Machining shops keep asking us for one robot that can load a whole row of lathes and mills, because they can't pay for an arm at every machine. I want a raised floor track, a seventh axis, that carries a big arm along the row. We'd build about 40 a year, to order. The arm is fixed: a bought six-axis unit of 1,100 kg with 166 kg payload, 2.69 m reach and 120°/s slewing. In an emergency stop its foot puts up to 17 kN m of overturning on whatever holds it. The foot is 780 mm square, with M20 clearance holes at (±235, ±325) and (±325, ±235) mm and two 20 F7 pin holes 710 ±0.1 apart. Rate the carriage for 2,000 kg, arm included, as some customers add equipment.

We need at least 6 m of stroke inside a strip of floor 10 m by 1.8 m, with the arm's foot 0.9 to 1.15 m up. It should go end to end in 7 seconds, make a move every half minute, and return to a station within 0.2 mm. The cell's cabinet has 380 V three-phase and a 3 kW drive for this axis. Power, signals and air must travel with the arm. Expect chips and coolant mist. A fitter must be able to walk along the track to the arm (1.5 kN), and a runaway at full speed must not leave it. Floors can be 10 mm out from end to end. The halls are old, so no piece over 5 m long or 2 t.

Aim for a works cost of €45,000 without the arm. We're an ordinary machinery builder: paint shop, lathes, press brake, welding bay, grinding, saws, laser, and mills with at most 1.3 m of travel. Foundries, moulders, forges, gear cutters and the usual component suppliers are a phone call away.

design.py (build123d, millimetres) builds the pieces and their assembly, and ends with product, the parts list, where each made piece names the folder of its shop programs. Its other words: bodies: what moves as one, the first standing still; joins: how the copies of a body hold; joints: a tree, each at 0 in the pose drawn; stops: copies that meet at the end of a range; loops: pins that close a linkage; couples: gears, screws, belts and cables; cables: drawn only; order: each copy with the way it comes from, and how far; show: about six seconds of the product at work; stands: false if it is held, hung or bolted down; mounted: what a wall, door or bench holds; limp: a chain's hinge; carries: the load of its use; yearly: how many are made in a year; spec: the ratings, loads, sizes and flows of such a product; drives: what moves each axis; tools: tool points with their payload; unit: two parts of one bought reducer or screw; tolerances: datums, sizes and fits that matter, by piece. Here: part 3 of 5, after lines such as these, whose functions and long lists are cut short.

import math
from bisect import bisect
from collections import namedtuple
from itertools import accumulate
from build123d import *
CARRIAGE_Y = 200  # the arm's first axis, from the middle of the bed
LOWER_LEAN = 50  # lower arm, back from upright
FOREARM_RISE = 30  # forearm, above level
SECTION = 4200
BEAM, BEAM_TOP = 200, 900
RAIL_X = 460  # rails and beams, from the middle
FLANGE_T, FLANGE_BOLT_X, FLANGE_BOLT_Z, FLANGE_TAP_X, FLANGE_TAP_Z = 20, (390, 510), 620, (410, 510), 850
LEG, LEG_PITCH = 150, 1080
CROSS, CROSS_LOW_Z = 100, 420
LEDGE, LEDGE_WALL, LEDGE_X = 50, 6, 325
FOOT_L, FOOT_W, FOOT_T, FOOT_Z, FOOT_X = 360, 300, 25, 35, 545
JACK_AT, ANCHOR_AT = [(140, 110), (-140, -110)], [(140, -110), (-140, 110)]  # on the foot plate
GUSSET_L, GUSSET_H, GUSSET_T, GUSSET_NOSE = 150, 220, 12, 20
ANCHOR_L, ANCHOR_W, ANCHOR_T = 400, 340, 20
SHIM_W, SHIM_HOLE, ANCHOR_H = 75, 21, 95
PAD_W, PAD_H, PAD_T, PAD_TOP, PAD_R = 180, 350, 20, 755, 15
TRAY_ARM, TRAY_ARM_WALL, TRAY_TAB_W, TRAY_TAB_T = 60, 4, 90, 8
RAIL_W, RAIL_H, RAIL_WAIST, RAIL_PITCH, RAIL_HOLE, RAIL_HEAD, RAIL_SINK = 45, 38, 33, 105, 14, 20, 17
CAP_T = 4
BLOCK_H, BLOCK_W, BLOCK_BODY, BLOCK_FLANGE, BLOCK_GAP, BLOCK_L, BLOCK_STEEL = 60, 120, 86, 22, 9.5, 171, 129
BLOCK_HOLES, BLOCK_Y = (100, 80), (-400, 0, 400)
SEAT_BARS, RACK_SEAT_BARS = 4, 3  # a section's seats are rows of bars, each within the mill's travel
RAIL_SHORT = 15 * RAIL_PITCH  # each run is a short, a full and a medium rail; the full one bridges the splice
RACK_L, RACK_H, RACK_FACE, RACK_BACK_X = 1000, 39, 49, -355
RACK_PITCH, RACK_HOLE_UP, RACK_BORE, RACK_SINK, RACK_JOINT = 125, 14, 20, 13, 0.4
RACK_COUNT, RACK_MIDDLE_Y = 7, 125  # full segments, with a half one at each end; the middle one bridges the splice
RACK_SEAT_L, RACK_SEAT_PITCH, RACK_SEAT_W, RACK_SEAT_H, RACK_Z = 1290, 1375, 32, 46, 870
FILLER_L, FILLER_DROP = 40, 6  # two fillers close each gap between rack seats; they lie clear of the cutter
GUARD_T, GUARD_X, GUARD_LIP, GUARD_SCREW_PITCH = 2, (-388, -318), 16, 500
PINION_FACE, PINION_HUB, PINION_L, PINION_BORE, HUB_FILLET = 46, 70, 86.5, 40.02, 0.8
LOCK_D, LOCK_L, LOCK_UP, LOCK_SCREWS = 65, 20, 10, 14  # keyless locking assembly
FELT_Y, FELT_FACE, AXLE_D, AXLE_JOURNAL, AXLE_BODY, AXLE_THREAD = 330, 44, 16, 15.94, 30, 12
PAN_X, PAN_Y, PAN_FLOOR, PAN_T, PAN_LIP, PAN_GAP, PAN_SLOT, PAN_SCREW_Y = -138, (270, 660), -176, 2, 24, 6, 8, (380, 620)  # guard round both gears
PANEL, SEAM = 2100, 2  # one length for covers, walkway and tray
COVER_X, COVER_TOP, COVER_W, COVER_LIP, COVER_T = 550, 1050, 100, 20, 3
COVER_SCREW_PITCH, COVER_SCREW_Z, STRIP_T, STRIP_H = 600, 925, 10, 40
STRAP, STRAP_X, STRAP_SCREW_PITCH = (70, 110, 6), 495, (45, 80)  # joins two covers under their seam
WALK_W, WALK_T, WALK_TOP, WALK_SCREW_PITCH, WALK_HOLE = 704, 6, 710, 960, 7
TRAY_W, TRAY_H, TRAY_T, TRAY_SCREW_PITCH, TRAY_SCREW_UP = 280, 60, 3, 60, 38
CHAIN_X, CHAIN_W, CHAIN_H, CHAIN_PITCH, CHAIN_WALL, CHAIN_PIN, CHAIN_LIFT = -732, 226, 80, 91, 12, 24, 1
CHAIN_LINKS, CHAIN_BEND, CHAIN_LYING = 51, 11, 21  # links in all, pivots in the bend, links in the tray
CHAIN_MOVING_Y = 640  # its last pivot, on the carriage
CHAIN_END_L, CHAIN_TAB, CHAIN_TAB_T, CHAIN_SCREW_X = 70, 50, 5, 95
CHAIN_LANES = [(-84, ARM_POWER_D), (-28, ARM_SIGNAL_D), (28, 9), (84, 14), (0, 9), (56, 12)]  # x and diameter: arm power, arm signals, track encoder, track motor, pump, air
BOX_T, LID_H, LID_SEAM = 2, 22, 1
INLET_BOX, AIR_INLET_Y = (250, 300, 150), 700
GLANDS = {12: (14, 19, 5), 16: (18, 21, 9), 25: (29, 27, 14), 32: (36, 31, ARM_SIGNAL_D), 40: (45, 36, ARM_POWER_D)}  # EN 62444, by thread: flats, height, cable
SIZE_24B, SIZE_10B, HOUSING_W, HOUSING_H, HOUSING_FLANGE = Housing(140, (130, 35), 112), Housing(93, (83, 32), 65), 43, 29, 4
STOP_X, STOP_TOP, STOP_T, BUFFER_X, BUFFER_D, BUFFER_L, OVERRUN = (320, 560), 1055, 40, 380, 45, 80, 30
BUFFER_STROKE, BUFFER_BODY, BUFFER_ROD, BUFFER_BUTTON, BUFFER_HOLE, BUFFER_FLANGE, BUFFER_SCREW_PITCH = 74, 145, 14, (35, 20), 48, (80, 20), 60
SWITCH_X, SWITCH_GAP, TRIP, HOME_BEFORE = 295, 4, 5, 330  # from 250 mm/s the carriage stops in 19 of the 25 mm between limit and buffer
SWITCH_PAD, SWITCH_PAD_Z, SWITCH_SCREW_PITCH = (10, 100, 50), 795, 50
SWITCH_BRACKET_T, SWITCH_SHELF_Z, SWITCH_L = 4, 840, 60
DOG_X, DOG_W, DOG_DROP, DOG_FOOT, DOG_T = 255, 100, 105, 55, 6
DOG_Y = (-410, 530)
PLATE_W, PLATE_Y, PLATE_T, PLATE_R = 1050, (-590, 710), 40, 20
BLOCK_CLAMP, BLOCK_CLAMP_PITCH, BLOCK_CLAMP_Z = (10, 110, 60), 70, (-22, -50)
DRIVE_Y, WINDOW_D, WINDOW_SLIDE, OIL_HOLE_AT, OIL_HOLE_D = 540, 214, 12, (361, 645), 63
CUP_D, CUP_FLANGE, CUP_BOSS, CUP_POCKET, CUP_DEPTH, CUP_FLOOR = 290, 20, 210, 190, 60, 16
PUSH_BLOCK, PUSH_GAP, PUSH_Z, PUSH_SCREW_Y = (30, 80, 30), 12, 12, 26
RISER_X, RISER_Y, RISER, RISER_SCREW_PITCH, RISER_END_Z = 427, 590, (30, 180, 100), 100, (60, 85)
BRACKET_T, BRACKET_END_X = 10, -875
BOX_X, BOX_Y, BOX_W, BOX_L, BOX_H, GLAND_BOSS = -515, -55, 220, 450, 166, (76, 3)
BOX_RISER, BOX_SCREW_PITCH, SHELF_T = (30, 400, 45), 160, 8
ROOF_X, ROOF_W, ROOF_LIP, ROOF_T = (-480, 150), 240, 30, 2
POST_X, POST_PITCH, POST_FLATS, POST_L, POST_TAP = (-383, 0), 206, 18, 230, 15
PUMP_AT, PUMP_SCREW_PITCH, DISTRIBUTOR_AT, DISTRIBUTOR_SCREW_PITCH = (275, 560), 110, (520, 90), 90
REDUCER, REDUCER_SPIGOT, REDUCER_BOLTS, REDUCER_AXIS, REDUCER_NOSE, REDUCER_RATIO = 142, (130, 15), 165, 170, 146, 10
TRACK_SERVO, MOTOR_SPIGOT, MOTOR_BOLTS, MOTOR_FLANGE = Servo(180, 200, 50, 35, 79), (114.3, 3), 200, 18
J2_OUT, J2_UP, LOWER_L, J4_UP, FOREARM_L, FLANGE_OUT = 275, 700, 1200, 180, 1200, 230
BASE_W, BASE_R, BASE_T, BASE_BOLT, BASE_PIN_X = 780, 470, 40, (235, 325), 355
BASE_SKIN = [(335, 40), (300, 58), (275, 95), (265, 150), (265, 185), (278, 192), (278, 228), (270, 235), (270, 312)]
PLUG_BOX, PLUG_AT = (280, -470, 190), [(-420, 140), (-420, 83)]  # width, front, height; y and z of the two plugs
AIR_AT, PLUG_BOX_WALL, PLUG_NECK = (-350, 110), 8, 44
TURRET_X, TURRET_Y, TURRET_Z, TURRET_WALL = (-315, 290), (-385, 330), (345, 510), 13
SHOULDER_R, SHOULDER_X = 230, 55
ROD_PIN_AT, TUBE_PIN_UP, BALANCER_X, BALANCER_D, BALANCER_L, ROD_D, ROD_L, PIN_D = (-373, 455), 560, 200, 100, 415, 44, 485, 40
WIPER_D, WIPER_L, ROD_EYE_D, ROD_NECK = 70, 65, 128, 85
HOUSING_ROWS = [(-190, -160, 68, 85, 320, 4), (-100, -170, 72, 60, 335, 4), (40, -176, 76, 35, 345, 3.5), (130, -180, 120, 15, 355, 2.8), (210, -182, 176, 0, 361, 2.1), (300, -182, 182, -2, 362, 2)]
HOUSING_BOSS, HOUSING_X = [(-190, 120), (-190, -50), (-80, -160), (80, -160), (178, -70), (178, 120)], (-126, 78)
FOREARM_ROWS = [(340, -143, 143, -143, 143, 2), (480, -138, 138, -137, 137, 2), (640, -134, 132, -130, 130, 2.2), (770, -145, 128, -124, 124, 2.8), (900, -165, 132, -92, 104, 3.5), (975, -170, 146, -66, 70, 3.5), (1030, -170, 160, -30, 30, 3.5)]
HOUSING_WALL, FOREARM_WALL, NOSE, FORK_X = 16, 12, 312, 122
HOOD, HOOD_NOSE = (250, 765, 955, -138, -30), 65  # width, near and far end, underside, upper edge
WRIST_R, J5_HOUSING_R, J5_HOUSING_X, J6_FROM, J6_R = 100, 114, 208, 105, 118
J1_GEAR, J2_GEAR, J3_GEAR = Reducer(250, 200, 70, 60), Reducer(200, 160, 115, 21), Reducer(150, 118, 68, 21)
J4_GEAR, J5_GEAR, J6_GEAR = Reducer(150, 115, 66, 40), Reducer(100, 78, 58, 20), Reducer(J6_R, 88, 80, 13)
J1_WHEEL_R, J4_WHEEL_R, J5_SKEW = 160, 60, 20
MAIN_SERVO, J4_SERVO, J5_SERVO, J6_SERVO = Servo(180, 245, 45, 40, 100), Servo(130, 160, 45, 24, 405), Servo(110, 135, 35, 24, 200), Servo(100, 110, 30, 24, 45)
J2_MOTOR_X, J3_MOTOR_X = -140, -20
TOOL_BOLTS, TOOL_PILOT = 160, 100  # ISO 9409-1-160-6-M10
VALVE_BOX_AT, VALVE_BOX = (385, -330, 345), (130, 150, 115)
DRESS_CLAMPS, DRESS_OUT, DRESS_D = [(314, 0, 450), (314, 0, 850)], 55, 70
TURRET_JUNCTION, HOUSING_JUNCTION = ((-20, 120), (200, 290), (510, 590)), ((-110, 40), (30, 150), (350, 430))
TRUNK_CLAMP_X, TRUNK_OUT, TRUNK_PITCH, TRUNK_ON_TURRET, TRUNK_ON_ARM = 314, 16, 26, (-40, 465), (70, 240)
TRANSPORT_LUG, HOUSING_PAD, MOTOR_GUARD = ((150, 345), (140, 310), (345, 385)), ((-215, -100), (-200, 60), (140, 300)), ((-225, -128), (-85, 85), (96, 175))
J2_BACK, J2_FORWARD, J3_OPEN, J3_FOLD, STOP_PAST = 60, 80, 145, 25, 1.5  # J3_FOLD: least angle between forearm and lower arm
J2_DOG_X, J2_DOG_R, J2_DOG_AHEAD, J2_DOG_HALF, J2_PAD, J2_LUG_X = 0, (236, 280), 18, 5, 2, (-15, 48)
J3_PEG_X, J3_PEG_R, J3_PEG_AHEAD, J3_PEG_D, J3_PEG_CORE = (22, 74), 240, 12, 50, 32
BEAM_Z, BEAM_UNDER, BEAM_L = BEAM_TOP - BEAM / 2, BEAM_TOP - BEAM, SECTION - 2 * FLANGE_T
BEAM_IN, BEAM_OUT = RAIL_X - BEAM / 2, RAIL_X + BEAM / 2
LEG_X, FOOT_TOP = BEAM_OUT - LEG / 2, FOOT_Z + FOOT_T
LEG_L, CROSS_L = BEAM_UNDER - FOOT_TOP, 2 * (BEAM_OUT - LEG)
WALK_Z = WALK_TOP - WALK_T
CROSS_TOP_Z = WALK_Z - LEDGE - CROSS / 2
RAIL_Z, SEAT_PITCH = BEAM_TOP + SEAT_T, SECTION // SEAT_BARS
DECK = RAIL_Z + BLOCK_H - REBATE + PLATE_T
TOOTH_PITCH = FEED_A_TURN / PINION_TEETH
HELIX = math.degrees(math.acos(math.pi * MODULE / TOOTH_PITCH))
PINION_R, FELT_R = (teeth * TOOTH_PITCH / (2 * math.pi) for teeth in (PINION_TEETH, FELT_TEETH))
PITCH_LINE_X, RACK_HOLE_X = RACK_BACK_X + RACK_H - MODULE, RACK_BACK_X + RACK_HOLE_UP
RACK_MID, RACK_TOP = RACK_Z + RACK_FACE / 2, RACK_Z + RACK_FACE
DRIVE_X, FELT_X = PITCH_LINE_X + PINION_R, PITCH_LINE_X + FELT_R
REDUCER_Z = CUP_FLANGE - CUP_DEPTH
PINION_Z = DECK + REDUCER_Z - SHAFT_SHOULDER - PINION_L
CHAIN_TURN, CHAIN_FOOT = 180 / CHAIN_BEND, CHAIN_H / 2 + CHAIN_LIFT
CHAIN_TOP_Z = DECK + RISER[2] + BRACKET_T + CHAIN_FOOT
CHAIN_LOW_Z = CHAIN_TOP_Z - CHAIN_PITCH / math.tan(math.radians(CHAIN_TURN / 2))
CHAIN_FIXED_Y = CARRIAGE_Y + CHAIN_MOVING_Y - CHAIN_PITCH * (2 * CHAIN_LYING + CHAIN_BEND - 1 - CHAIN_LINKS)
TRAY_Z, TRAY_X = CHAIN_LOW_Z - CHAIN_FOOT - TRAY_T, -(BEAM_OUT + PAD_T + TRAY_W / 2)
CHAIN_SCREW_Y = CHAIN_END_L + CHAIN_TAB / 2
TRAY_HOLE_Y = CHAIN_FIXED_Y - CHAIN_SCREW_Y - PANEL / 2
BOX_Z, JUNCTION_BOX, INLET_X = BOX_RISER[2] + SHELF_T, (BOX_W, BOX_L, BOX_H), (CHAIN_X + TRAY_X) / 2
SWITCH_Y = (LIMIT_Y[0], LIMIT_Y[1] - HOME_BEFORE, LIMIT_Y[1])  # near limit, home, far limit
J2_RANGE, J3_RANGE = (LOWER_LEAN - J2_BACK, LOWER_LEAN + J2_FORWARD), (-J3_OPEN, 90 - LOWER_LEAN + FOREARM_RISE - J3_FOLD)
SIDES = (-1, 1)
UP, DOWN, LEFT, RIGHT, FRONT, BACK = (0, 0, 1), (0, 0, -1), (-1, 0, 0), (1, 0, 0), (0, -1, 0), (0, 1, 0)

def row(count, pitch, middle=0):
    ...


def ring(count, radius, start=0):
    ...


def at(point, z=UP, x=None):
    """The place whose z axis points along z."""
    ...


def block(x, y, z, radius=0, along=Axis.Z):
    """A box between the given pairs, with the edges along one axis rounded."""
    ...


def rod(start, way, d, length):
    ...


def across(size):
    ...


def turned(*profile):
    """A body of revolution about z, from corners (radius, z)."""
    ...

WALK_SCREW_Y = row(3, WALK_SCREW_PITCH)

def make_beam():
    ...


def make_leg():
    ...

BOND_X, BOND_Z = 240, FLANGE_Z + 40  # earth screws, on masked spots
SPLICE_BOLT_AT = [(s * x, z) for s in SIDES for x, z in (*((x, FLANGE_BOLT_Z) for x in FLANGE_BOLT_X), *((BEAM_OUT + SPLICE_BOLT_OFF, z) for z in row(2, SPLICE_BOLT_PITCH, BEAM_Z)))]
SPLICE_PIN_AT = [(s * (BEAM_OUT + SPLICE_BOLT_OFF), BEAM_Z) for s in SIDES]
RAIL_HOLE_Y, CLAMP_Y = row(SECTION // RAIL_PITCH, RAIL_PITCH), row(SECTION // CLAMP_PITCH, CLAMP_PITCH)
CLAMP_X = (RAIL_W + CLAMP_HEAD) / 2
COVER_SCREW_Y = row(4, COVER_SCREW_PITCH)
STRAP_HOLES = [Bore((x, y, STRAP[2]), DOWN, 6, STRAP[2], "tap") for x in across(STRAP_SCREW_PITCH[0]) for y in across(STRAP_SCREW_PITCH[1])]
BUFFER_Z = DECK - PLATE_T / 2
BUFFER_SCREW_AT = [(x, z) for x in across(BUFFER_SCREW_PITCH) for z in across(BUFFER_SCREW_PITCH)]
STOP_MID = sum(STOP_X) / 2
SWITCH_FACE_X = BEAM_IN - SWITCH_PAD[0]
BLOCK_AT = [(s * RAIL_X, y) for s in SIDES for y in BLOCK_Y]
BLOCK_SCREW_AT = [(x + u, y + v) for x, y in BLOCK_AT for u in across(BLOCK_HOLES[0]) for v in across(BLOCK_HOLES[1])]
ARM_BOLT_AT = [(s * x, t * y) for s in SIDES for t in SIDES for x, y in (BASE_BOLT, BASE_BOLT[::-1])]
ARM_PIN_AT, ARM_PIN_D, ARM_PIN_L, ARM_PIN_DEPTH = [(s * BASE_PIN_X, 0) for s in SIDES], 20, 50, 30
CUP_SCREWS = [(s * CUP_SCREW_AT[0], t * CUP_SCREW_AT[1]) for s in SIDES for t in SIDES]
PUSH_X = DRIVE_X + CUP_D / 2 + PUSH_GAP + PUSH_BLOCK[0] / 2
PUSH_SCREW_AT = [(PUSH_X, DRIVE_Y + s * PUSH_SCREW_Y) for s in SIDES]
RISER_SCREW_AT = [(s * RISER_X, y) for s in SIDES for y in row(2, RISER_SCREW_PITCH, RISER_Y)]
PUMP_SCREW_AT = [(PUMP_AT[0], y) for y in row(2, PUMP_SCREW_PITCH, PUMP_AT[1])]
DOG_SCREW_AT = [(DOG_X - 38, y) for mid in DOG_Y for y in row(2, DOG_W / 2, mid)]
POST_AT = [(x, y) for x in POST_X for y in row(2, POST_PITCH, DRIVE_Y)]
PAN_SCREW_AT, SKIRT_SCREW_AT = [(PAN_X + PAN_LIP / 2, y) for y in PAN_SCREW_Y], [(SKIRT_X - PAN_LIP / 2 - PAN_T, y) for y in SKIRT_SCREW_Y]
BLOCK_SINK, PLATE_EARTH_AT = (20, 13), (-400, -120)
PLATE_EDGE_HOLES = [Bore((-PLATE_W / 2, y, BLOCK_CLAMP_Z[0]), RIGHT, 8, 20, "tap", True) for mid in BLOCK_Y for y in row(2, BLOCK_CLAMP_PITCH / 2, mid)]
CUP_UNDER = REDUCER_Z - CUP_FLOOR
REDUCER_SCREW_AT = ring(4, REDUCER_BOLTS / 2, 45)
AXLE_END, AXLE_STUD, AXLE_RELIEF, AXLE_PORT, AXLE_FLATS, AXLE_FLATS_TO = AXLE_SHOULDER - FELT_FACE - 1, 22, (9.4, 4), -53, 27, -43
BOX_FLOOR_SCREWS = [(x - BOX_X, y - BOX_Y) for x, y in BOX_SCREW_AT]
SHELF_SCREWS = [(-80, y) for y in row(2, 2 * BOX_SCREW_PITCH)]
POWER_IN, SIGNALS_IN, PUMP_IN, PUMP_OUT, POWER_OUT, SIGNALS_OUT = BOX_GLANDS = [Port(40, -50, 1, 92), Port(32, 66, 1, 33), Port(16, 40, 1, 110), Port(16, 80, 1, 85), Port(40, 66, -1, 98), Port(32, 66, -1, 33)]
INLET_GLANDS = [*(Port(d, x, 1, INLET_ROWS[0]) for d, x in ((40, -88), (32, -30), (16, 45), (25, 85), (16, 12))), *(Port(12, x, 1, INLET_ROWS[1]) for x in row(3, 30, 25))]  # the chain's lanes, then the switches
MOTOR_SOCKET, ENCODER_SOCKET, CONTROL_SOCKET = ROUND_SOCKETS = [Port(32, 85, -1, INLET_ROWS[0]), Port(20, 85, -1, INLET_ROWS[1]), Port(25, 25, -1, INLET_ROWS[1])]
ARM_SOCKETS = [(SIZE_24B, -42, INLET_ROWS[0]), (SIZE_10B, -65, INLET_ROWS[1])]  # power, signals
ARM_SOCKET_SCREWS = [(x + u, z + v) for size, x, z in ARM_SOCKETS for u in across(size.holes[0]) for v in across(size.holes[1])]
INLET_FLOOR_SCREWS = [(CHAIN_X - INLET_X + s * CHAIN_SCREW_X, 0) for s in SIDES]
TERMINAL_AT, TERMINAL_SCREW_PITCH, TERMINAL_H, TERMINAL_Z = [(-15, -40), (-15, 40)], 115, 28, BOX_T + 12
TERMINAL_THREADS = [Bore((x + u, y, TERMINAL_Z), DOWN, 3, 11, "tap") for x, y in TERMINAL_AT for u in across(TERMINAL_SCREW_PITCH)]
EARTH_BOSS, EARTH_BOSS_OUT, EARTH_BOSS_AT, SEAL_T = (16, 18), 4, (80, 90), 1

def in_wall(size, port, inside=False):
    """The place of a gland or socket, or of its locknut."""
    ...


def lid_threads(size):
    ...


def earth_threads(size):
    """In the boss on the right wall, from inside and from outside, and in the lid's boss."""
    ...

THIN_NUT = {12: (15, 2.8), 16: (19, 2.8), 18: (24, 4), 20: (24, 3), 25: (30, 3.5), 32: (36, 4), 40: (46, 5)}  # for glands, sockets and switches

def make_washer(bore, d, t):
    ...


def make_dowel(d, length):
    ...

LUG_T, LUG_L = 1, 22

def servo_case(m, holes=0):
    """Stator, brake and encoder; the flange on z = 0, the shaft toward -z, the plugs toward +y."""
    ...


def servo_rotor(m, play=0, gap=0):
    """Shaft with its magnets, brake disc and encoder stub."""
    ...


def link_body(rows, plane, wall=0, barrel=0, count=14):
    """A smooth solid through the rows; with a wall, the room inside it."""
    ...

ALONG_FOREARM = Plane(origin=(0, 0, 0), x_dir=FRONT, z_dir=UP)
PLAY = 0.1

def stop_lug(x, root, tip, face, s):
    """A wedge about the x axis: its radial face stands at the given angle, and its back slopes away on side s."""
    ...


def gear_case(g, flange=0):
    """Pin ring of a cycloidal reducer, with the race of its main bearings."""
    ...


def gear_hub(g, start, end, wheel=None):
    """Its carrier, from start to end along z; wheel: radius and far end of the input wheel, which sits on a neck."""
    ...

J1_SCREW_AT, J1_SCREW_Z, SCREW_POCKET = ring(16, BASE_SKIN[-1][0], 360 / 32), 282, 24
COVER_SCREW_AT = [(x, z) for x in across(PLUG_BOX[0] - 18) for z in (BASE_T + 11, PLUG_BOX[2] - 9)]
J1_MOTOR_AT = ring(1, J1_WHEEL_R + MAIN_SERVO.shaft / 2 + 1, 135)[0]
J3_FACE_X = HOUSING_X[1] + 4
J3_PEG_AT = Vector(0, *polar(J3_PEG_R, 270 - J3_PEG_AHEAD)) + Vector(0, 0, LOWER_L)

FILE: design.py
def make_balancer_tube():
    """Gas spring, along z from its upper pin. 160 bar on the rod is 24 kN: at full reach, on a lever of 255, it takes 6.2 kN m off the second axis."""
    r = BALANCER_D / 2
    with BuildPart() as tube_:
        add(turned((0, 30), (r - 22, 30), (r, 62), (r, BALANCER_L - 12), (r - 12, BALANCER_L), (ROD_D / 2 + PLAY, BALANCER_L), (ROD_D / 2 + PLAY, BALANCER_L - 40), (r - 10, BALANCER_L - 40), (r - 10, 70), (0, 70)))
        add(rod((-34, 0, 0), RIGHT, 84, 68))
        add(rod((-34, 0, 0), RIGHT, PIN_D + PLAY, 68), mode=Mode.SUBTRACT)
    return tube_.part


def make_balancer_wiper():
    bore, r, end = ROD_D / 2 + PLAY, WIPER_D / 2, BALANCER_L + WIPER_L
    return turned((bore, BALANCER_L), (r, BALANCER_L), (r, end - 6), (r - 6, end), (bore, end))


def make_balancer_rod():
    r, piston = ROD_D / 2, BALANCER_D / 2 - 10 - PLAY
    return turned((0, ROD_NECK), (r, ROD_NECK), (r, ROD_L - 20), (piston, ROD_L - 20), (piston, ROD_L), (0, ROD_L))


def make_balancer_eye():
    with BuildPart() as eye:
        add(rod((0, 0, 0), UP, ROD_D + 20, ROD_NECK))
        add(rod((-47, 0, 0), RIGHT, ROD_EYE_D, 94))
        add(rod((-47, 0, 0), RIGHT, PIN_D + PLAY, 94), mode=Mode.SUBTRACT)
    return eye.part


def make_balancer_pin():
    return make_dowel(PIN_D, 180)


def make_j3_case():
    return gear_case(J3_GEAR)


def make_j3_hub():
    return gear_hub(J3_GEAR, 3, J3_GEAR.width + J3_FACE_X - HOUSING_X[1])


J4_MOTOR_AT = ring(1, J4_WHEEL_R + J4_SERVO.shaft / 2 + 1, 130)[0]
LEVEL = Rot(FOREARM_RISE, 0, 0)
J3_SCREW_AT = [(HOUSING_X[1] - 24, HOUSING_BOSS[0][0] + 8, z) for z in row(3, 42, 5)]


def make_arm_housing():
    """About the third axis; the forearm leaves toward -y."""
    x0, x1 = HOUSING_X
    f, back = MAIN_SERVO.frame + 8, -HOUSING_ROWS[0][0]
    with BuildPart() as boss:
        with BuildSketch(Plane.YZ.offset(x0)) as side:
            Polygon(*HOUSING_BOSS, align=None)
            fillet(side.vertices(), 25)
        extrude(amount=x1 - x0)
        fillet(boss.faces().sort_by(Axis.X)[0].edges(), 12)
        add([rod(p, RIGHT, SCREW_POCKET, 30) for p in J3_SCREW_AT], mode=Mode.SUBTRACT)
    with BuildPart() as housing:
        add(link_body(HOUSING_ROWS, ALONG_FOREARM))
        add(rod((0, -NOSE, J4_UP), BACK, 2 * J4_GEAR.case + 30, 30))
        add(block(*HOUSING_JUNCTION[:2], (300, HOUSING_JUNCTION[2][0]), 8))
        add(block(*HOUSING_PAD, 14, None))
        for s, turn in zip((1, -1), J3_RANGE):  # lugs for the lower arm's peg
            face = 270 - J3_PEG_AHEAD - LOWER_LEAN + FOREARM_RISE - turn + s * (math.degrees(math.asin(J3_PEG_D / 2 / J3_PEG_R)) + STOP_PAST)
            add(stop_lug(J3_PEG_X, J3_GEAR.case + 10, J3_PEG_R + 20, face, s))
        add(link_body(HOUSING_ROWS[:-1], ALONG_FOREARM, HOUSING_WALL), mode=Mode.SUBTRACT)
        add(boss.part.moved(LEVEL))
        with BuildSketch(Plane.YZ.offset(x1)):  # room for the lower arm's head
            with Locations(Rot(0, 0, J3_FOLD) * Pos(-300, 0)):
                SlotCenterToCenter(600, 346)
        extrude(amount=200, mode=Mode.SUBTRACT)
        add(rod((x1, 0, 0), LEFT, 2 * J3_GEAR.case, J3_GEAR.width), mode=Mode.SUBTRACT)
        add(rod((J3_MOTOR_X, 0, 0), RIGHT, 70, 40), mode=Mode.SUBTRACT)
        add(block((HOUSING_PAD[0][0], J3_MOTOR_X), across(f), across(f), 10, Axis.X).moved(LEVEL), mode=Mode.SUBTRACT)
        add(rod((0, -NOSE, J4_UP), BACK, 2 * J4_GEAR.case, J4_GEAR.width), mode=Mode.SUBTRACT)
        add(rod((0, -NOSE, J4_UP), BACK, 2 * J4_WHEEL_R + 60, 160), mode=Mode.SUBTRACT)
        add(rod((J4_MOTOR_AT[0], back, J4_UP + J4_MOTOR_AT[1]), FRONT, 40, back + NOSE - 60), mode=Mode.SUBTRACT)
        entry = sum(HOUSING_JUNCTION[1]) / 2
        add([rod((0, entry, HOUSING_JUNCTION[2][0]), DOWN, 70, 160), rod((0, entry + 25, J4_UP + 8), FRONT, 68, NOSE)], mode=Mode.SUBTRACT)  # cable way
    return housing.part


def make_housing_junction():
    """Where the harness parts for the last four motors."""
    return block(*HOUSING_JUNCTION, 8)


def make_j3_stop():
    """Rubber sleeve on the lower arm's peg."""
    return make_washer(J3_PEG_CORE, J3_PEG_D, J3_PEG_X[1] - J3_PEG_X[0])


def make_motor_guard():
    """Fills the corner between the third motor and the housing."""
    with BuildPart() as guard:
        add(block(*MOTOR_GUARD, 10, Axis.X).moved(LEVEL))
        add([link_body(HOUSING_ROWS, ALONG_FOREARM), block((MOTOR_GUARD[0][0], 0), *HOUSING_PAD[1:])], mode=Mode.SUBTRACT)
    return guard.part


def make_j4_motor():
    return servo_case(J4_SERVO)


def make_j4_rotor():
    return servo_rotor(J4_SERVO)


def make_j4_case():
    return gear_case(J4_GEAR)


def make_j4_hub():
    return gear_hub(J4_GEAR, 3, J4_GEAR.width + 8, (J4_WHEEL_R, -62))


def make_valve_bracket():
    """Bridge from the housing's nose to the valve box, with the dress cable's upper clamp."""
    (x, y, z), (w, d, h) = VALVE_BOX_AT, VALVE_BOX
    with BuildPart() as bracket:
        add(block((100, x + w / 2), (-295, -225), (z - h / 2 - 30, z - h / 2)))
        add(block((x - w / 2 - 45, x + w / 2), (y - d / 2, -225), (z - h / 2 - 65, z - h / 2), 8))
        add(block(row(2, 50, x), (-240, -40), (z - h / 2 - 60, z - h / 2 - 45)))
        add(block(row(2, 115, x), (-70, 10), (z - h / 2 - 115, z - h / 2 - 45), 10))
        add(block((x - w / 2 - 40, x + w / 2 - 5), (y - d / 2 + 5, -230), (z - h / 2 - 60, z - h / 2 - 30), 5), mode=Mode.SUBTRACT)
        add(link_body(HOUSING_ROWS, ALONG_FOREARM), mode=Mode.SUBTRACT)
    return bracket.part


def make_valve_box():
    (x, y, z), (w, d, h) = VALVE_BOX_AT, VALVE_BOX
    with BuildPart() as box:
        add(block(row(2, w, x), row(2, d, y), row(2, h, z), 6))
        add([rod((x + u, y - d / 2, z), FRONT, 30, 20) for u in (-25, 25)])
    return box.part


J5_CASE_X = FORK_X + 4
J5_TIP = Vector(J5_CASE_X + 10, -FOREARM_L + J5_GEAR.hub + 5.5, 0)
J5_WAY = Vector(-math.sin(math.radians(J5_SKEW)), math.cos(math.radians(J5_SKEW)), 0)
J5_MOTOR = at(J5_TIP + J5_WAY * J5_SERVO.reach, tuple(J5_WAY), tuple(J5_WAY.cross(Vector(UP))))
TRUNNION_D, LEFT_CHEEK_X, GREASE_X = 80, -178, 170


def hood_body(wall=0):
    """Its nose slants to clear the wrist."""
    width, near, far, low, high = HOOD
    with BuildPart() as body:
        with BuildSketch(Plane.YZ):
            Polygon((-near - wall, low), (-near - wall, high), (wall - far - HOOD_NOSE, high), (wall - far, low), align=None)
        extrude(amount=width / 2, both=True)
        add(block(across(width - 2 * wall), (-far - HOOD_NOSE, -near), (low + wall, high + 30), 22 - wall, Axis.Y), mode=Mode.INTERSECT)
    return body.part


def make_forearm():
    """Along -y on the fourth axis: flange, tube, and the fork that carries the wrist."""
    start, f = NOSE + 8, J5_SERVO.frame + 6
    with BuildPart() as cheek:
        with BuildSketch(Plane.YZ.offset(LEFT_CHEEK_X)):
            with BuildLine():
                nose = CenterArc((-FOREARM_L, 0), WRIST_R, 88, 184)
                Polyline(nose @ 1, (-760, -70), (-690, 0), (-760, 70), nose @ 0)
            make_face()
        extrude(amount=-LEFT_CHEEK_X - FORK_X)
        fillet(cheek.faces().sort_by(Axis.X)[0].edges(), 14)
    with BuildPart() as gear_housing:  # round the fifth axis' reducer
        add(rod((FORK_X, -FOREARM_L, 0), RIGHT, 2 * J5_HOUSING_R, J5_HOUSING_X - FORK_X))
        fillet(gear_housing.faces().sort_by(Axis.X)[-1].edges(), 16)
    with BuildPart() as arm:
        add(link_body(FOREARM_ROWS, ALONG_FOREARM, count=18))
        add(rod((0, -start, 0), FRONT, 2 * J4_GEAR.case + 16, 24))
        add(cheek.part)
        add(gear_housing.part)
        add(block((85, 185), (-FOREARM_L + 165, -FOREARM_L + 200), across(56), 10, Axis.Y))
        add(block((FORK_X - 14, 185), (-FOREARM_L + 104, -FOREARM_L + 170), across(50), 10, Axis.Y))
        add(link_body(FOREARM_ROWS[:5], ALONG_FOREARM, FOREARM_WALL), mode=Mode.SUBTRACT)
        add(rod((0, -start, 0), FRONT, 2 * J4_GEAR.bore, 40), mode=Mode.SUBTRACT)
        add(hood_body(), mode=Mode.SUBTRACT)
        add(block(across(f), (-f / 2 - 25, f / 2 + 25), (0, J5_SERVO.length + 10)).moved(J5_MOTOR), mode=Mode.SUBTRACT)
        add(rod((0, 0, 0), DOWN, J5_SERVO.shaft + 4, J5_SERVO.reach + 6).moved(J5_MOTOR), mode=Mode.SUBTRACT)
        add(rod((GREASE_X, -FOREARM_L - J5_HOUSING_R + 4, 0), FRONT, 34, 10), mode=Mode.SUBTRACT)
        add(rod((FORK_X, -FOREARM_L, 0), RIGHT, 2 * J5_GEAR.case, J5_GEAR.width + 4), mode=Mode.SUBTRACT)
        add(rod((-FORK_X, -FOREARM_L, 0), LEFT, TRUNNION_D + PLAY, 60), mode=Mode.SUBTRACT)
        add([rod((-150, -FOREARM_L, 0), BACK, 26, 330), rod((-150, -875, 0), (0.8, 0.6, 0), 30, 60)], mode=Mode.SUBTRACT)  # cable way
    return arm.part


def make_motor_hood():
    with BuildPart() as hood:
        add(hood_body())
        add([block(across(HOOD[0] + 20), (-y - 22, -y), (HOOD[3] - 8, HOOD[3] + 22), 6, Axis.Y) for y in (HOOD[1], HOOD[1] + 85)])
        add(hood_body(4), mode=Mode.SUBTRACT)
        add(block((-40, 60), (-HOOD[1] - 4, -HOOD[1]), (-110, 0)), mode=Mode.SUBTRACT)
    return hood.part


def make_j5_pinion_cover():
    """Under the fifth axis' input pinion."""
    return block((HOOD[0] / 2 + 3, 180), (-FOREARM_L + 118, -FOREARM_L + 160), (-62, -25), 6, Axis.Y)


def make_grease_plug():
    return turned((0, 0), (16, 0), (16, 14), (12, 18), (0, 18))


def make_hose_guide():
    """Cap over the left pivot, with the finger that leads the hoses round the wrist."""
    x = LEFT_CHEEK_X
    with BuildPart() as guide:
        add(rod((x, -FOREARM_L, 0), LEFT, 150, 10))
        add(block((x - 36, x - 10), (-FOREARM_L - 190, -FOREARM_L + 60), across(70), 12, Axis.Y))
    return guide.part


def make_j5_motor():
    return servo_case(J5_SERVO)


def make_j5_rotor():
    return servo_rotor(J5_SERVO)


def make_j5_case():
    with BuildPart() as case:
        add(gear_case(J5_GEAR))
        add(rod((0, 0, 0), DOWN, J5_SERVO.shaft + 4, J5_SERVO.reach + 6).moved(at((J5_CASE_X, -FOREARM_L, 0), RIGHT).inverse() * J5_MOTOR), mode=Mode.SUBTRACT)
    return case.part


def make_j5_hub():
    r = J5_GEAR.hub
    return turned((J5_GEAR.bore, -6), (r, -6), (r, 28), (r + 10, 28), (r + 10, 0.7 * J5_GEAR.width), (r, 0.7 * J5_GEAR.width), (r, J5_GEAR.width - 3), (J5_GEAR.bore, J5_GEAR.width - 3))


def make_wrist():
    """About the fifth axis; the tool flange lies toward -y."""
    half, f = FORK_X - 2, J6_SERVO.frame + 6
    with BuildPart() as wrist:
        add(rod((-half, 0, 0), RIGHT, 2 * WRIST_R, 2 * half))
        fillet(wrist.edges().filter_by(GeomType.CIRCLE), 14)
        add(turned((0, 0), (86, 0), (90, J6_FROM - 15), (J6_R - 16, J6_FROM - 4), (J6_R - 16, J6_FROM), (0, J6_FROM)).moved(at((0, 0, 0), FRONT)))
        add(rod((-half, 0, 0), LEFT, TRUNNION_D, 14))
        add(block(across(f), (-J6_FROM + 10, 62), across(f), 6, Axis.Y), mode=Mode.SUBTRACT)
        add(rod((0, 0, 0), LEFT, 60, 140), mode=Mode.SUBTRACT)
        add(rod((-100, 0, 0), RIGHT, 150, 60), mode=Mode.SUBTRACT)
        add(rod((0, -J6_FROM, 0), BACK, 40, 12), mode=Mode.SUBTRACT)
    return wrist.part


def make_j6_motor():
    return servo_case(J6_SERVO)


def make_j6_rotor():
    return servo_rotor(J6_SERVO)


def make_j6_case():
    return gear_case(J6_GEAR)


def make_tool_flange():
    w, face, r = J6_GEAR.width, FLANGE_OUT - J6_FROM, J6_R - 3
    with BuildPart() as flange:
        add(gear_hub(J6_GEAR, 3, w + 3))
        add(turned((0, w + 3), (r, w + 3), (r, face - 6), (r - 6, face), (TOOL_PILOT / 2, face), (TOOL_PILOT / 2, face - 10), (0, face - 10)))
        add([rod((x, y, face), DOWN, 10, 20) for x, y in ring(6, TOOL_BOLTS / 2, 30) + ring(1, TOOL_BOLTS / 2)], mode=Mode.SUBTRACT)
    return flange.part


# ==================== Where each copy stands ====================

SECTION_Y = row(2, SECTION)
TRESTLE_Y = [y for mid in SECTION_Y for y in row(4, LEG_PITCH, mid)]
PANEL_Y = row(2 * SECTION // PANEL, PANEL)
RACK_Y, HALF_RACK_Y = row(RACK_COUNT, RACK_L, RACK_MIDDLE_Y), row(2, (RACK_COUNT + 0.5) * RACK_L, RACK_MIDDLE_Y)
RACK_RUN = (RACK_COUNT + 1) * RACK_L
RAIL_LENGTHS = {"Short rail": RAIL_SHORT, "Rail": SECTION, "Medium rail": SECTION - RAIL_SHORT}  # in this order on the left, the other way round on the right
RAIL_Y = {name: end - length / 2 - SECTION for (name, length), end in zip(RAIL_LENGTHS.items(), accumulate(RAIL_LENGTHS.values()))}
SEAM_Y = row(len(PANEL_Y) - 1, PANEL)
RAILS = [(s, mid) for mid in SECTION_Y for s in SIDES]
LEGS = [(s, y) for y in TRESTLE_Y for s in SIDES]
ENDS = [(e, s) for e in SIDES for s in SIDES]


def side(s, x, y, z):
    """A place on the right, or the same turned half round on the left."""
    return Location((s * x, y, z), 0 if s > 0 else 180)


CARRIAGE = Pos(0, CARRIAGE_Y, DECK)
DRIVE = CARRIAGE * Pos(DRIVE_X, DRIVE_Y, 0)
GEARBOX = DRIVE * Pos(0, 0, REDUCER_Z)
MOTOR = GEARBOX * at((REDUCER_NOSE, 0, REDUCER_AXIS), RIGHT, FRONT) * Rot(0, 0, -90)
BOX = CARRIAGE * Pos(BOX_X, BOX_Y, BOX_Z)
OIL_BRACKET = CARRIAGE * at((0, RISER_Y - RISER[1] / 2, 0), FRONT)
DISTRIBUTOR = CARRIAGE * at((DISTRIBUTOR_AT[0], RISER_Y - RISER[1] / 2, DISTRIBUTOR_AT[1]), BACK, LEFT)
INLET = Pos(INLET_X, PANEL_Y[0] + TRAY_HOLE_Y, TRAY_Z + TRAY_T)
AIR_INLET = at((CHAIN_X + CHAIN_LANES[-1][0], PANEL_Y[0] + AIR_INLET_Y, TRAY_Z), DOWN)
ENCLOSURES = [(INLET, INLET_BOX, INLET_GLANDS), (BOX, JUNCTION_BOX, BOX_GLANDS)]

CHAIN_ENDS = [Pos(CHAIN_X, CHAIN_FIXED_Y, CHAIN_LOW_Z), Pos(CHAIN_X, CARRIAGE_Y + CHAIN_MOVING_Y, CHAIN_TOP_Z)]
INLET_EARTHS, BOX_EARTHS = ([place * at(h.at, tuple(-Vector(h.way)), x) for h, x in zip(earth_threads(size), (DOWN, UP, FRONT))] for place, size, _ in ENCLOSURES)  # inside, outside, lid
BED_EARTHS = [at((-BOND_X, FLANGE_T - SECTION, BOND_Z), BACK), *(at((-BOND_X, s * FLANGE_T, BOND_Z), (0, s, 0), (s, 0, 0)) for s in SIDES)]  # near end, both sides of the splice
PLATE_EARTH = CARRIAGE * Pos(*PLATE_EARTH_AT)
EARTHS = [*INLET_EARTHS, *BED_EARTHS, *BOX_EARTHS, PLATE_EARTH]
STOPS = [at((s * STOP_MID, e * (SECTION + STOP_T * (e != -s)), 0), (0, -s, 0), (s, 0, 0)) for e, s in ENDS]
SWITCH_TOP = DECK - PLATE_T - DOG_DROP - SWITCH_GAP
PUSH_TIP = DRIVE_X + CUP_D / 2


def meshed(y, r):
    """Turn of a wheel at y that puts a tooth in the rack's gap."""
    return 180 - math.degrees(((CARRIAGE_Y + y - RACK_Y[0]) % TOOTH_PITCH) / -r)


PINION_RISE = PINION_Z + PINION_FACE / 2 - RACK_MID  # its middle above the rack's, which the helix turns into a shift along the rack
PINION_TURN = Rot(0, 0, meshed(DRIVE_Y + PINION_RISE * math.tan(math.radians(HELIX)), PINION_R))
AXLE = CARRIAGE * Pos(FELT_X, FELT_Y, -PLATE_T)
LOWER = CARRIAGE * Pos(0, -J2_OUT, J2_UP) * Rot(-LOWER_LEAN, 0, 0)
UPPER = LOWER * Pos(0, 0, LOWER_L) * Rot(LOWER_LEAN - FOREARM_RISE, 0, 0)
FOREARM = UPPER * Pos(0, 0, J4_UP)
WRIST = FOREARM * Pos(0, -FOREARM_L, 0)


def spot(frame, *point):
    return [round(v, 3) for v in (frame * Pos(*point)).position]


def way(frame, direction=UP):
    return [round(v, 6) for v in (frame * Pos(*direction)).position - frame.position]


ROD_PIN, TUBE_PIN = Vector(spot(CARRIAGE, BALANCER_X, *ROD_PIN_AT)), Vector(spot(LOWER, BALANCER_X, 0, TUBE_PIN_UP))
BALANCER_WAY = (ROD_PIN - TUBE_PIN).normalized()
J1_FRAME = CARRIAGE * Pos(0, 0, TURRET_Z[0] - J1_GEAR.width)
J2_FRAME = CARRIAGE * at((SHOULDER_X - J2_GEAR.width, -J2_OUT, J2_UP), RIGHT)
J3_FRAME = UPPER * at((HOUSING_X[1] - J3_GEAR.width, 0, 0), RIGHT)
J4_FRAME = FOREARM * at((0, J4_GEAR.width - NOSE, 0), FRONT)
J5_FRAME = WRIST * at((J5_CASE_X, 0, 0), RIGHT)
J6_FRAME = WRIST * at((0, -J6_FROM, 0), FRONT)
MAIN_MOTORS = [CARRIAGE * Pos(*J1_MOTOR_AT, TURRET_Z[1]), CARRIAGE * at((J2_MOTOR_X, -J2_OUT, J2_UP), LEFT, UP), UPPER * LEVEL * at((J3_MOTOR_X, 0, 0), LEFT, UP)]
J4_MOTOR = FOREARM * at((J4_MOTOR_AT[0], -HOUSING_ROWS[0][0], J4_MOTOR_AT[1]), BACK, LEFT)
J5_PLACE = FOREARM * J5_MOTOR
J6_MOTOR = WRIST * at((0, 10 - J6_FROM, 0), BACK, DOWN)


def chain_angles(lying):
    """The bend at each pivot of the chain, with so many links in the tray."""
    return [CHAIN_TURN * (lying <= k < lying + CHAIN_BEND) for k in range(CHAIN_LINKS)]


LINKS = list(accumulate(chain_angles(CHAIN_LYING)[1:], lambda last, turn: last * Pos(0, CHAIN_PITCH) * Rot(turn, 0, 0), initial=CHAIN_ENDS[0]))

PLACES = {
    # bed weldment
    "Beam": [at((s * RAIL_X, mid, BEAM_Z), FRONT) for s, mid in RAILS],
    "Leg": [side(s, LEG_X, y, FOOT_TOP + LEG_L / 2) for s, y in LEGS],
    "Cross member": [at((0, y, z), RIGHT) for y in TRESTLE_Y for z in (CROSS_LOW_Z, CROSS_TOP_Z)],
    "Ledge": [at((s * LEDGE_X, mid, WALK_Z - LEDGE / 2), FRONT) for s, mid in RAILS],
    "End flange": [at((0, y, 0), FRONT) for y in (FLANGE_T - SECTION, SECTION)],
    "Splice flange": [at((0, 0, 0), (0, s, 0), (-s, 0, 0)) for s in SIDES],
    "Foot plate": [side(s, FOOT_X, y, FOOT_Z) for s, y in LEGS],
    "Gusset": [side(s, BEAM_OUT, y, FOOT_TOP) * at((0, GUSSET_T / 2, 0), FRONT) for s, y in LEGS],
    "Side pad": [side(s, BEAM_OUT, y, PAD_TOP) * at((0, 0, 0), RIGHT) for s, y in LEGS],
    "Tray arm": [at((TRAY_X, y, TRAY_Z - TRAY_ARM / 2), RIGHT) for y in TRESTLE_Y],
    "Tray tab": [at((TRAY_X - TRAY_W / 2 - TRAY_TAB_T, y, TRAY_Z), RIGHT) for y in TRESTLE_Y],
    "Rail seat": [side(s, RAIL_X, y, BEAM_TOP) for s, mid in RAILS for y in row(SEAT_BARS, SEAT_PITCH, mid)],
    "Rack seat": [Pos(-BEAM_IN, y, RACK_Z) for y in row(2 * RACK_SEAT_BARS, RACK_SEAT_PITCH)],
    "Seat filler": [Pos(-BEAM_IN, y + s * (FILLER_L + SEAM) / 2, RACK_Z) for y in row(2 * RACK_SEAT_BARS - 1, RACK_SEAT_PITCH) for s in SIDES],
    "Cover strip": [side(s, COVER_X - COVER_T - STRIP_T, mid, BEAM_TOP) for s, mid in RAILS],
    "Switch pad": [Pos(BEAM_IN, y, SWITCH_PAD_Z) for y in SWITCH_Y],
    # feet and splice
    "Anchor plate": [side(s, FOOT_X, y, 0) for s, y in LEGS],
    "Jack screw": [side(s, FOOT_X, y, ANCHOR_T + 70) * Pos(u, v) for s, y in LEGS for u, v in JACK_AT],
    "Jack nut": [side(s, FOOT_X, y, FOOT_TOP) * Pos(u, v) for s, y in LEGS for u, v in JACK_AT],
    "Shim pack": [side(s, FOOT_X, y, ANCHOR_T) * Pos(u, v) for s, y in LEGS for u, v in ANCHOR_AT],
    **{name: [side(s, FOOT_X, y, z) * Pos(u, v) for s, y in LEGS for u, v in ANCHOR_AT] for name, z in (("Anchor", ANCHOR_H), ("Anchor washer", FOOT_TOP), ("Anchor nut", FOOT_TOP + 3))},
    "Splice pin": [at((x, -FLANGE_T, z), BACK) for x, z in SPLICE_PIN_AT],
    "Flange bolt": [at((x, -FLANGE_T, z), FRONT) for x, z in SPLICE_BOLT_AT],
    "Flange nut": [*(at((x, FLANGE_T, z), BACK) for x, z in SPLICE_BOLT_AT),
                   *(at((s * x, e * (SECTION - FLANGE_T), FLANGE_BOLT_Z), (0, -e, 0)) for e, s in ENDS for x in FLANGE_BOLT_X)],
    # guides and rack
    **{name: [Pos(s * RAIL_X, -s * y, RAIL_Z) for s in SIDES] for name, y in RAIL_Y.items()},
    "Rail screw": [Pos(s * RAIL_X, mid + y, RAIL_Z + RAIL_H - RAIL_SINK) for s, mid in RAILS for y in RAIL_HOLE_Y],
    "Rail cap": [Pos(s * RAIL_X, mid + y, RAIL_Z + RAIL_H - CAP_T) for s, mid in RAILS for y in RAIL_HOLE_Y],
    "Rail clamp": [Pos(s * (RAIL_X - CLAMP_X), mid + y, RAIL_Z) for s, mid in RAILS for y in CLAMP_Y],
    "Rack": [at((PITCH_LINE_X, y, RACK_MID), RIGHT) for y in RACK_Y],
    "Half rack": [at((PITCH_LINE_X, y, RACK_MID), RIGHT) for y in HALF_RACK_Y],
    "Rack screw": [Pos(RACK_HOLE_X, y, RACK_TOP - RACK_SINK) for y in row(RACK_RUN // RACK_PITCH, RACK_PITCH, RACK_MIDDLE_Y)],
    "Rack guard": [Pos(0, y, RACK_TOP) for y in row(4, 2 * RACK_L, RACK_MIDDLE_Y)],
    "Guard screw": [Pos(RACK_HOLE_X, y, RACK_TOP + GUARD_T) for y in row(RACK_RUN // GUARD_SCREW_PITCH, GUARD_SCREW_PITCH, RACK_MIDDLE_Y)],
    # covers, walkway, tray, stops, switches
    "Cover": [side(s, COVER_X, y, COVER_TOP) for s in SIDES for y in PANEL_Y],
    "Cover screw": [at((s * COVER_X, mid + y, COVER_SCREW_Z), (s, 0, 0)) for s in SIDES for mid in PANEL_Y for y in COVER_SCREW_Y],
    "Cover strap": [Pos(s * STRAP_X, y, COVER_TOP - COVER_T - STRAP[2]) for s in SIDES for y in SEAM_Y],
    "Strap screw": [Pos(s * STRAP_X + hole.at[0], y + hole.at[1], COVER_TOP) for s in SIDES for y in SEAM_Y for hole in STRAP_HOLES],
    "Walkway": [Pos(0, y, WALK_Z) for y in PANEL_Y],
    "Walkway screw": [Pos(s * LEDGE_X, mid + y, WALK_TOP) for s in SIDES for mid in PANEL_Y for y in WALK_SCREW_Y],
    "Tray": [Pos(TRAY_X, y, TRAY_Z) for y in PANEL_Y],
    "Tray screw": [at((TRAY_X + s * (TRAY_W / 2 - TRAY_T), y, TRAY_Z + TRAY_SCREW_UP), (-s, 0, 0)) for s in SIDES for mid in TRESTLE_Y for y in row(2, TRAY_SCREW_PITCH, mid)],
    "End stop": STOPS,
    "Stop bolt": [at((s * x, e * (SECTION + STOP_T), FLANGE_TAP_Z), (0, e, 0)) for e, s in ENDS for x in FLANGE_TAP_X],
    "Lower stop bolt": [at((s * x, e * (SECTION + STOP_T), FLANGE_BOLT_Z), (0, e, 0)) for e, s in ENDS for x in FLANGE_BOLT_X],
    "Buffer": [at((s * BUFFER_X, e * SECTION, BUFFER_Z), (0, -e, 0)) for e, s in ENDS],
    "Buffer screw": [at((s * BUFFER_X + x, e * (SECTION + STOP_T + BUFFER_FLANGE[1]), BUFFER_Z + z), (0, e, 0)) for e, s in ENDS for x, z in BUFFER_SCREW_AT],
    "Switch bracket": [Pos(SWITCH_FACE_X, y, SWITCH_PAD_Z) for y in SWITCH_Y],
    "Switch screw": [at((SWITCH_FACE_X - SWITCH_BRACKET_T, y, SWITCH_PAD_Z), LEFT) for mid in SWITCH_Y for y in row(2, SWITCH_SCREW_PITCH, mid)],
    "Switch": [Pos(SWITCH_X, y, SWITCH_TOP) for y in SWITCH_Y],
    "Switch nut": [Pos(SWITCH_X, y, z) for z in (SWITCH_SHELF_Z - SWITCH_BRACKET_T - THIN_NUT[18][1], SWITCH_SHELF_Z) for y in SWITCH_Y],
    # enclosures and chain
    "Inlet box": [INLET],
    "Inlet lid": [INLET],
    "Inlet gasket": [INLET],
    **{name: [INLET * at((x, -INLET_BOX[1] / 2, z), FRONT)] for name, (_, x, z) in zip(("Arm power socket", "Arm signal socket"), ARM_SOCKETS)},
    "Socket screw": [INLET * at((x, -INLET_BOX[1] / 2 - HOUSING_FLANGE, z), FRONT) for x, z in ARM_SOCKET_SCREWS],
    "Socket nut": [INLET * at((x, BOX_T - INLET_BOX[1] / 2, z), BACK) for x, z in ARM_SOCKET_SCREWS],
    **{name: [INLET * in_wall(INLET_BOX, port)] for name, port in zip(("Power socket", "Encoder socket", "Signal socket"), ROUND_SOCKETS)},
    "Air socket": [AIR_INLET],
    "Air socket nut": [AIR_INLET * at((0, 0, -TRAY_T), DOWN)],
    **{f"M{d} gland": [place * in_wall(size, port) for place, size, glands in ENCLOSURES for port in glands if port.d == d] for d in GLANDS},
    **{f"M{d} locknut": [place * in_wall(size, port, True) for place, size, ports in ((INLET, INLET_BOX, ROUND_SOCKETS), *ENCLOSURES) for port in ports if port.d == d] for d in (*GLANDS, ENCODER_SOCKET.d)},
    "Sealing washer": [*(INLET * Pos(x, y, BOX_T) for x, y in INLET_FLOOR_SCREWS), *(BOX * Pos(x, y, BOX_T) for x, y in BOX_FLOOR_SCREWS + SHELF_SCREWS)],
    "Lid screw": [place * Pos(*hole.at[:2], size[2]) for place, size, _ in ENCLOSURES for hole in lid_threads(size)],
    "Earth lug": EARTHS,
    "Earth screw": [earth * Pos(0, 0, LUG_T) for earth in EARTHS],
    "Chain inner link": LINKS[::2],
    "Chain outer link": LINKS[1::2],
    "Chain end": CHAIN_ENDS,
    "Floor screw": [*(INLET * Pos(x, y, BOX_T + SEAL_T) for x, y in INLET_FLOOR_SCREWS), *(end * Pos(s * CHAIN_SCREW_X, -CHAIN_SCREW_Y, CHAIN_TAB_T - CHAIN_FOOT) for end in CHAIN_ENDS for s in SIDES),
                    *(CARRIAGE * Pos(x, y, 8) for x, y in PUMP_SCREW_AT), *(CARRIAGE * at((x, y, -PLATE_T - DOG_T), DOWN) for x, y in DOG_SCREW_AT)],
    "Floor nut": [at((CHAIN_X + s * CHAIN_SCREW_X, PANEL_Y[k] + TRAY_HOLE_Y, TRAY_Z), DOWN) for k in (0, 2) for s in SIDES],
    # carriage
    "Guide block": [Location((x, CARRIAGE_Y + y, RAIL_Z), 180 * (y > 0)) for x, y in BLOCK_AT],
    "Carriage plate": [CARRIAGE],
    "Block screw": [CARRIAGE * Pos(x, y, -BLOCK_SINK[1]) for x, y in BLOCK_SCREW_AT],
    "Block clamp": [CARRIAGE * Pos(-PLATE_W / 2, y) for y in BLOCK_Y],
    "Clamp screw": [CARRIAGE * Pos(-BLOCK_CLAMP[0], 0) * at(hole.at, LEFT) for hole in PLATE_EDGE_HOLES],
    "Clamp set screw": [CARRIAGE * at((-RAIL_X - BLOCK_W / 2 - 16, y, BLOCK_CLAMP_Z[1]), LEFT) for mid in BLOCK_Y for y in row(2, BLOCK_CLAMP_PITCH, mid)],
    "Drive cup": [DRIVE],
    "Cup washer": [DRIVE * Pos(x, y, CUP_FLANGE) for x, y in CUP_SCREWS],
    "Cup screw": [DRIVE * Pos(x, y, CUP_FLANGE + 2.5) for x, y in CUP_SCREWS],
    "Reducer case": [GEARBOX],
    "Reducer output": [GEARBOX * PINION_TURN],
    "Reducer input": [GEARBOX * at((0, 0, REDUCER_AXIS), RIGHT)],
    "Reducer screw": [DRIVE * at((x, y, CUP_UNDER), DOWN) for x, y in REDUCER_SCREW_AT],
    "Pinion": [Pos(DRIVE_X, CARRIAGE_Y + DRIVE_Y, PINION_Z) * PINION_TURN],
    "Locking assembly": [at((DRIVE_X, CARRIAGE_Y + DRIVE_Y, PINION_Z + LOCK_UP + LOCK_L), DOWN)],
    "Track motor": [MOTOR],
    "Track rotor": [MOTOR],
    "Motor screw": [MOTOR * Pos(x, y, MOTOR_FLANGE) for x, y in ring(4, MOTOR_BOLTS / 2, 45)],
    "Push block": [CARRIAGE * Pos(PUSH_X, DRIVE_Y, 0)],
    "Push block screw": [CARRIAGE * Pos(x, y, PUSH_BLOCK[2]) for x, y in PUSH_SCREW_AT],
    "Push screw": [CARRIAGE * at((PUSH_TIP + 60, DRIVE_Y, PUSH_Z), RIGHT)],
    "Push nut": [CARRIAGE * at((PUSH_X + PUSH_BLOCK[0] / 2, DRIVE_Y, PUSH_Z), RIGHT)],
    "Post stud": [CARRIAGE * Pos(x, y, POST_TAP) for x, y in POST_AT],
    "Roof post": [CARRIAGE * Pos(x, y) for x, y in POST_AT],
    "Drive roof": [CARRIAGE * Pos(sum(ROOF_X) / 2, DRIVE_Y, POST_L)],
    "Roof screw": [CARRIAGE * Pos(x, y, POST_L + ROOF_T) for x, y in POST_AT],
    "Gear guard": [CARRIAGE],
    "Gear skirt": [CARRIAGE],
    "Gear guard screw": [CARRIAGE * at((x, y, -PLATE_T - PAN_T), DOWN) for x, y in SKIRT_SCREW_AT + PAN_SCREW_AT],
    "Grommet": [CARRIAGE * Pos(*OIL_HOLE_AT)],
    "Oil fitting": [AXLE * at((AXLE_FLATS / 2, 0, AXLE_PORT), RIGHT)],
    "Felt axle": [AXLE],
    "Felt gear": [Pos(FELT_X, CARRIAGE_Y + FELT_Y, RACK_MID - FELT_FACE / 2) * Rot(0, 0, meshed(FELT_Y, FELT_R))],
    "Axle washer": [AXLE * at((0, 0, AXLE_END), DOWN)],
    "Axle screw": [AXLE * at((0, 0, AXLE_END - 2), DOWN)],
    "Pump": [CARRIAGE * Pos(*PUMP_AT)],
    "Riser": [CARRIAGE * Pos(s * RISER_X, RISER_Y) for s in SIDES],
    "Riser screw": [CARRIAGE * Pos(x, y, RISER[2] + BRACKET_T * (x < 0)) for x, y in RISER_SCREW_AT],
    "Chain bracket": [CARRIAGE * Pos(0, 0, RISER[2])],
    "Oil bracket": [OIL_BRACKET],
    "Oil bracket screw": [OIL_BRACKET * Pos(RISER_X, z, BRACKET_T) for z in RISER_END_Z],
    "Distributor": [DISTRIBUTOR],
    "Distributor screw": [DISTRIBUTOR * Pos(x, 0, 20) for x in row(2, DISTRIBUTOR_SCREW_PITCH)],
    "Trip dog": [CARRIAGE * Pos(DOG_X, y, -PLATE_T) for y in DOG_Y],
    "Box riser": [CARRIAGE * Pos(-RISER_X, BOX_Y)],
    "Box shelf": [BOX * Pos(0, 0, -SHELF_T)],
    "Junction box": [BOX],
    "Box lid": [BOX],
    "Box gasket": [BOX],
    "Box screw": [BOX * Pos(x, y, BOX_T + SEAL_T) for x, y in BOX_FLOOR_SCREWS],
    "Shelf screw": [BOX * Pos(x, y, BOX_T + SEAL_T) for x, y in SHELF_SCREWS],
    "Terminal strip": [BOX * Pos(x, y, TERMINAL_Z) for x, y in TERMINAL_AT],
    "Terminal screw": [BOX * Pos(hole.at) * Pos(0, 0, 6) for hole in TERMINAL_THREADS],
    # arm
    **{name: [CARRIAGE * Pos(x, y, -ARM_PIN_DEPTH)] for name, (x, y) in zip(("Arm pin", "Diamond pin"), ARM_PIN_AT)},
    "Arm washer": [CARRIAGE * Pos(x, y, BASE_T) for x, y in ARM_BOLT_AT],
    "Arm screw": [CARRIAGE * Pos(x, y, BASE_T + 3) for x, y in ARM_BOLT_AT],
    "Arm base": [CARRIAGE],
    "Base cover": [CARRIAGE],
    "Base cover screw": [CARRIAGE * at((x, PLUG_BOX[1] - 4, z), FRONT) for x, z in COVER_SCREW_AT],
    "Base screw": [*(CARRIAGE * Pos(x, y, J1_SCREW_Z) for x, y in J1_SCREW_AT), CARRIAGE * Rot(0, 0, -25) * at((0, -BASE_SKIN[5][0], 208), FRONT)],  # the last one shuts the grease drain
    "Base plug": [CARRIAGE * at((-PLUG_BOX[0] / 2, y, z), LEFT) for y, z in PLUG_AT],
    "Air fitting": [CARRIAGE * at((-PLUG_BOX[0] / 2, *AIR_AT), LEFT)],
    "Base cap": [CARRIAGE * at((PLUG_BOX[0] / 2, y, z), RIGHT) for y, z in PLUG_AT],
    "J1 hub": [J1_FRAME],
    "J1 case": [J1_FRAME],
    "Turret": [CARRIAGE],
    "Turret plug": [CARRIAGE],
    "Turret cover": [CARRIAGE],
    "Turret junction": [CARRIAGE],
    "Turret screw": [CARRIAGE * at((J2_MOTOR_X, y - J2_OUT, z + J2_UP), LEFT) for y, z in ring(12, J2_GEAR.hub + 15, 15)],
    "Transport screw": [CARRIAGE * at((s * TRANSPORT_LUG[0][1], y, sum(TRANSPORT_LUG[2]) / 2), (s, 0, 0)) for s in SIDES for y in row(2, 110, sum(TRANSPORT_LUG[1]) / 2)],
    "J1 stop": [CARRIAGE],
    "J1 stop guide": [CARRIAGE],
    "Main motor": MAIN_MOTORS,
    "Main rotor": MAIN_MOTORS,
    "J2 case": [J2_FRAME],
    "J2 hub": [J2_FRAME],
    "Lower arm": [LOWER],
    "Cable cover": [LOWER],
    "Dress clamp": [LOWER * Pos(p) for p in DRESS_CLAMPS],
    "Trunk clamp": [CARRIAGE * at((TRUNK_CLAMP_X, *TRUNK_ON_TURRET), FRONT), LOWER * Pos(TRUNK_CLAMP_X, *TRUNK_ON_ARM)],
    "J2 buffer": [LOWER * Rot(s * (J2_DOG_HALF + J2_PAD / 2), 0, 0) for s in SIDES],
    "Balancer tube": [at(TUBE_PIN, tuple(BALANCER_WAY))],
    "Balancer wiper": [at(TUBE_PIN, tuple(BALANCER_WAY))],
    "Balancer rod": [at(ROD_PIN, tuple(-BALANCER_WAY))],
    "Balancer eye": [at(ROD_PIN, tuple(-BALANCER_WAY))],
    "Balancer pin": [at(ROD_PIN - Vector(85, 0, 0), RIGHT), at(TUBE_PIN - Vector(90, 0, 0), RIGHT)],
    "J3 hub": [J3_FRAME],
    "J3 case": [J3_FRAME],
    "Arm housing": [UPPER],
    "J3 stop": [LOWER * Pos(J3_PEG_X[0], 0) * at(J3_PEG_AT, RIGHT)],
    "Housing screw": [UPPER * LEVEL * at(p, RIGHT) for p in J3_SCREW_AT],
    "Motor guard": [UPPER],
    "Housing junction": [UPPER],
    "Valve bracket": [UPPER],
    "Valve box": [UPPER],
    "J4 motor": [J4_MOTOR],
    "J4 rotor": [J4_MOTOR],
    "J4 case": [J4_FRAME],
    "J4 hub": [J4_FRAME],
    "Forearm": [FOREARM],
    "Forearm screw": [FOREARM * at((x, -NOSE - 32, z), FRONT) for x, z in ring(16, J4_GEAR.case, 360 / 32)],
    "Motor hood": [FOREARM],
    "J5 pinion cover": [FOREARM],
    "Grease plug": [FOREARM * at((GREASE_X, -FOREARM_L - J5_HOUSING_R + 4, 0), FRONT)],
    "Hose guide": [FOREARM],
    "J5 motor": [J5_PLACE],
    "J5 rotor": [J5_PLACE],
    "J5 case": [J5_FRAME],
    "J5 hub": [J5_FRAME],
    "Wrist": [WRIST],
    "J6 motor": [J6_MOTOR],
    "J6 rotor": [J6_MOTOR],
    "J6 case": [J6_FRAME],
    "Tool flange": [J6_FRAME],
}


def placed(name, piece):
    return [place * piece for place in PLACES[name]]


def every(*names):
    return [f"{name}-{k + 1}" for name in names for k in range(len(PLACES[name]))]


def some(name, first, last):
    return [f"{name}-{k}" for k in range(first, last + 1)]


if __name__ == "__main__":
    assembly = Compound(children=[
        *placed("Beam", make_beam()),  # Beam
        *placed("Leg", make_leg()),  # Leg
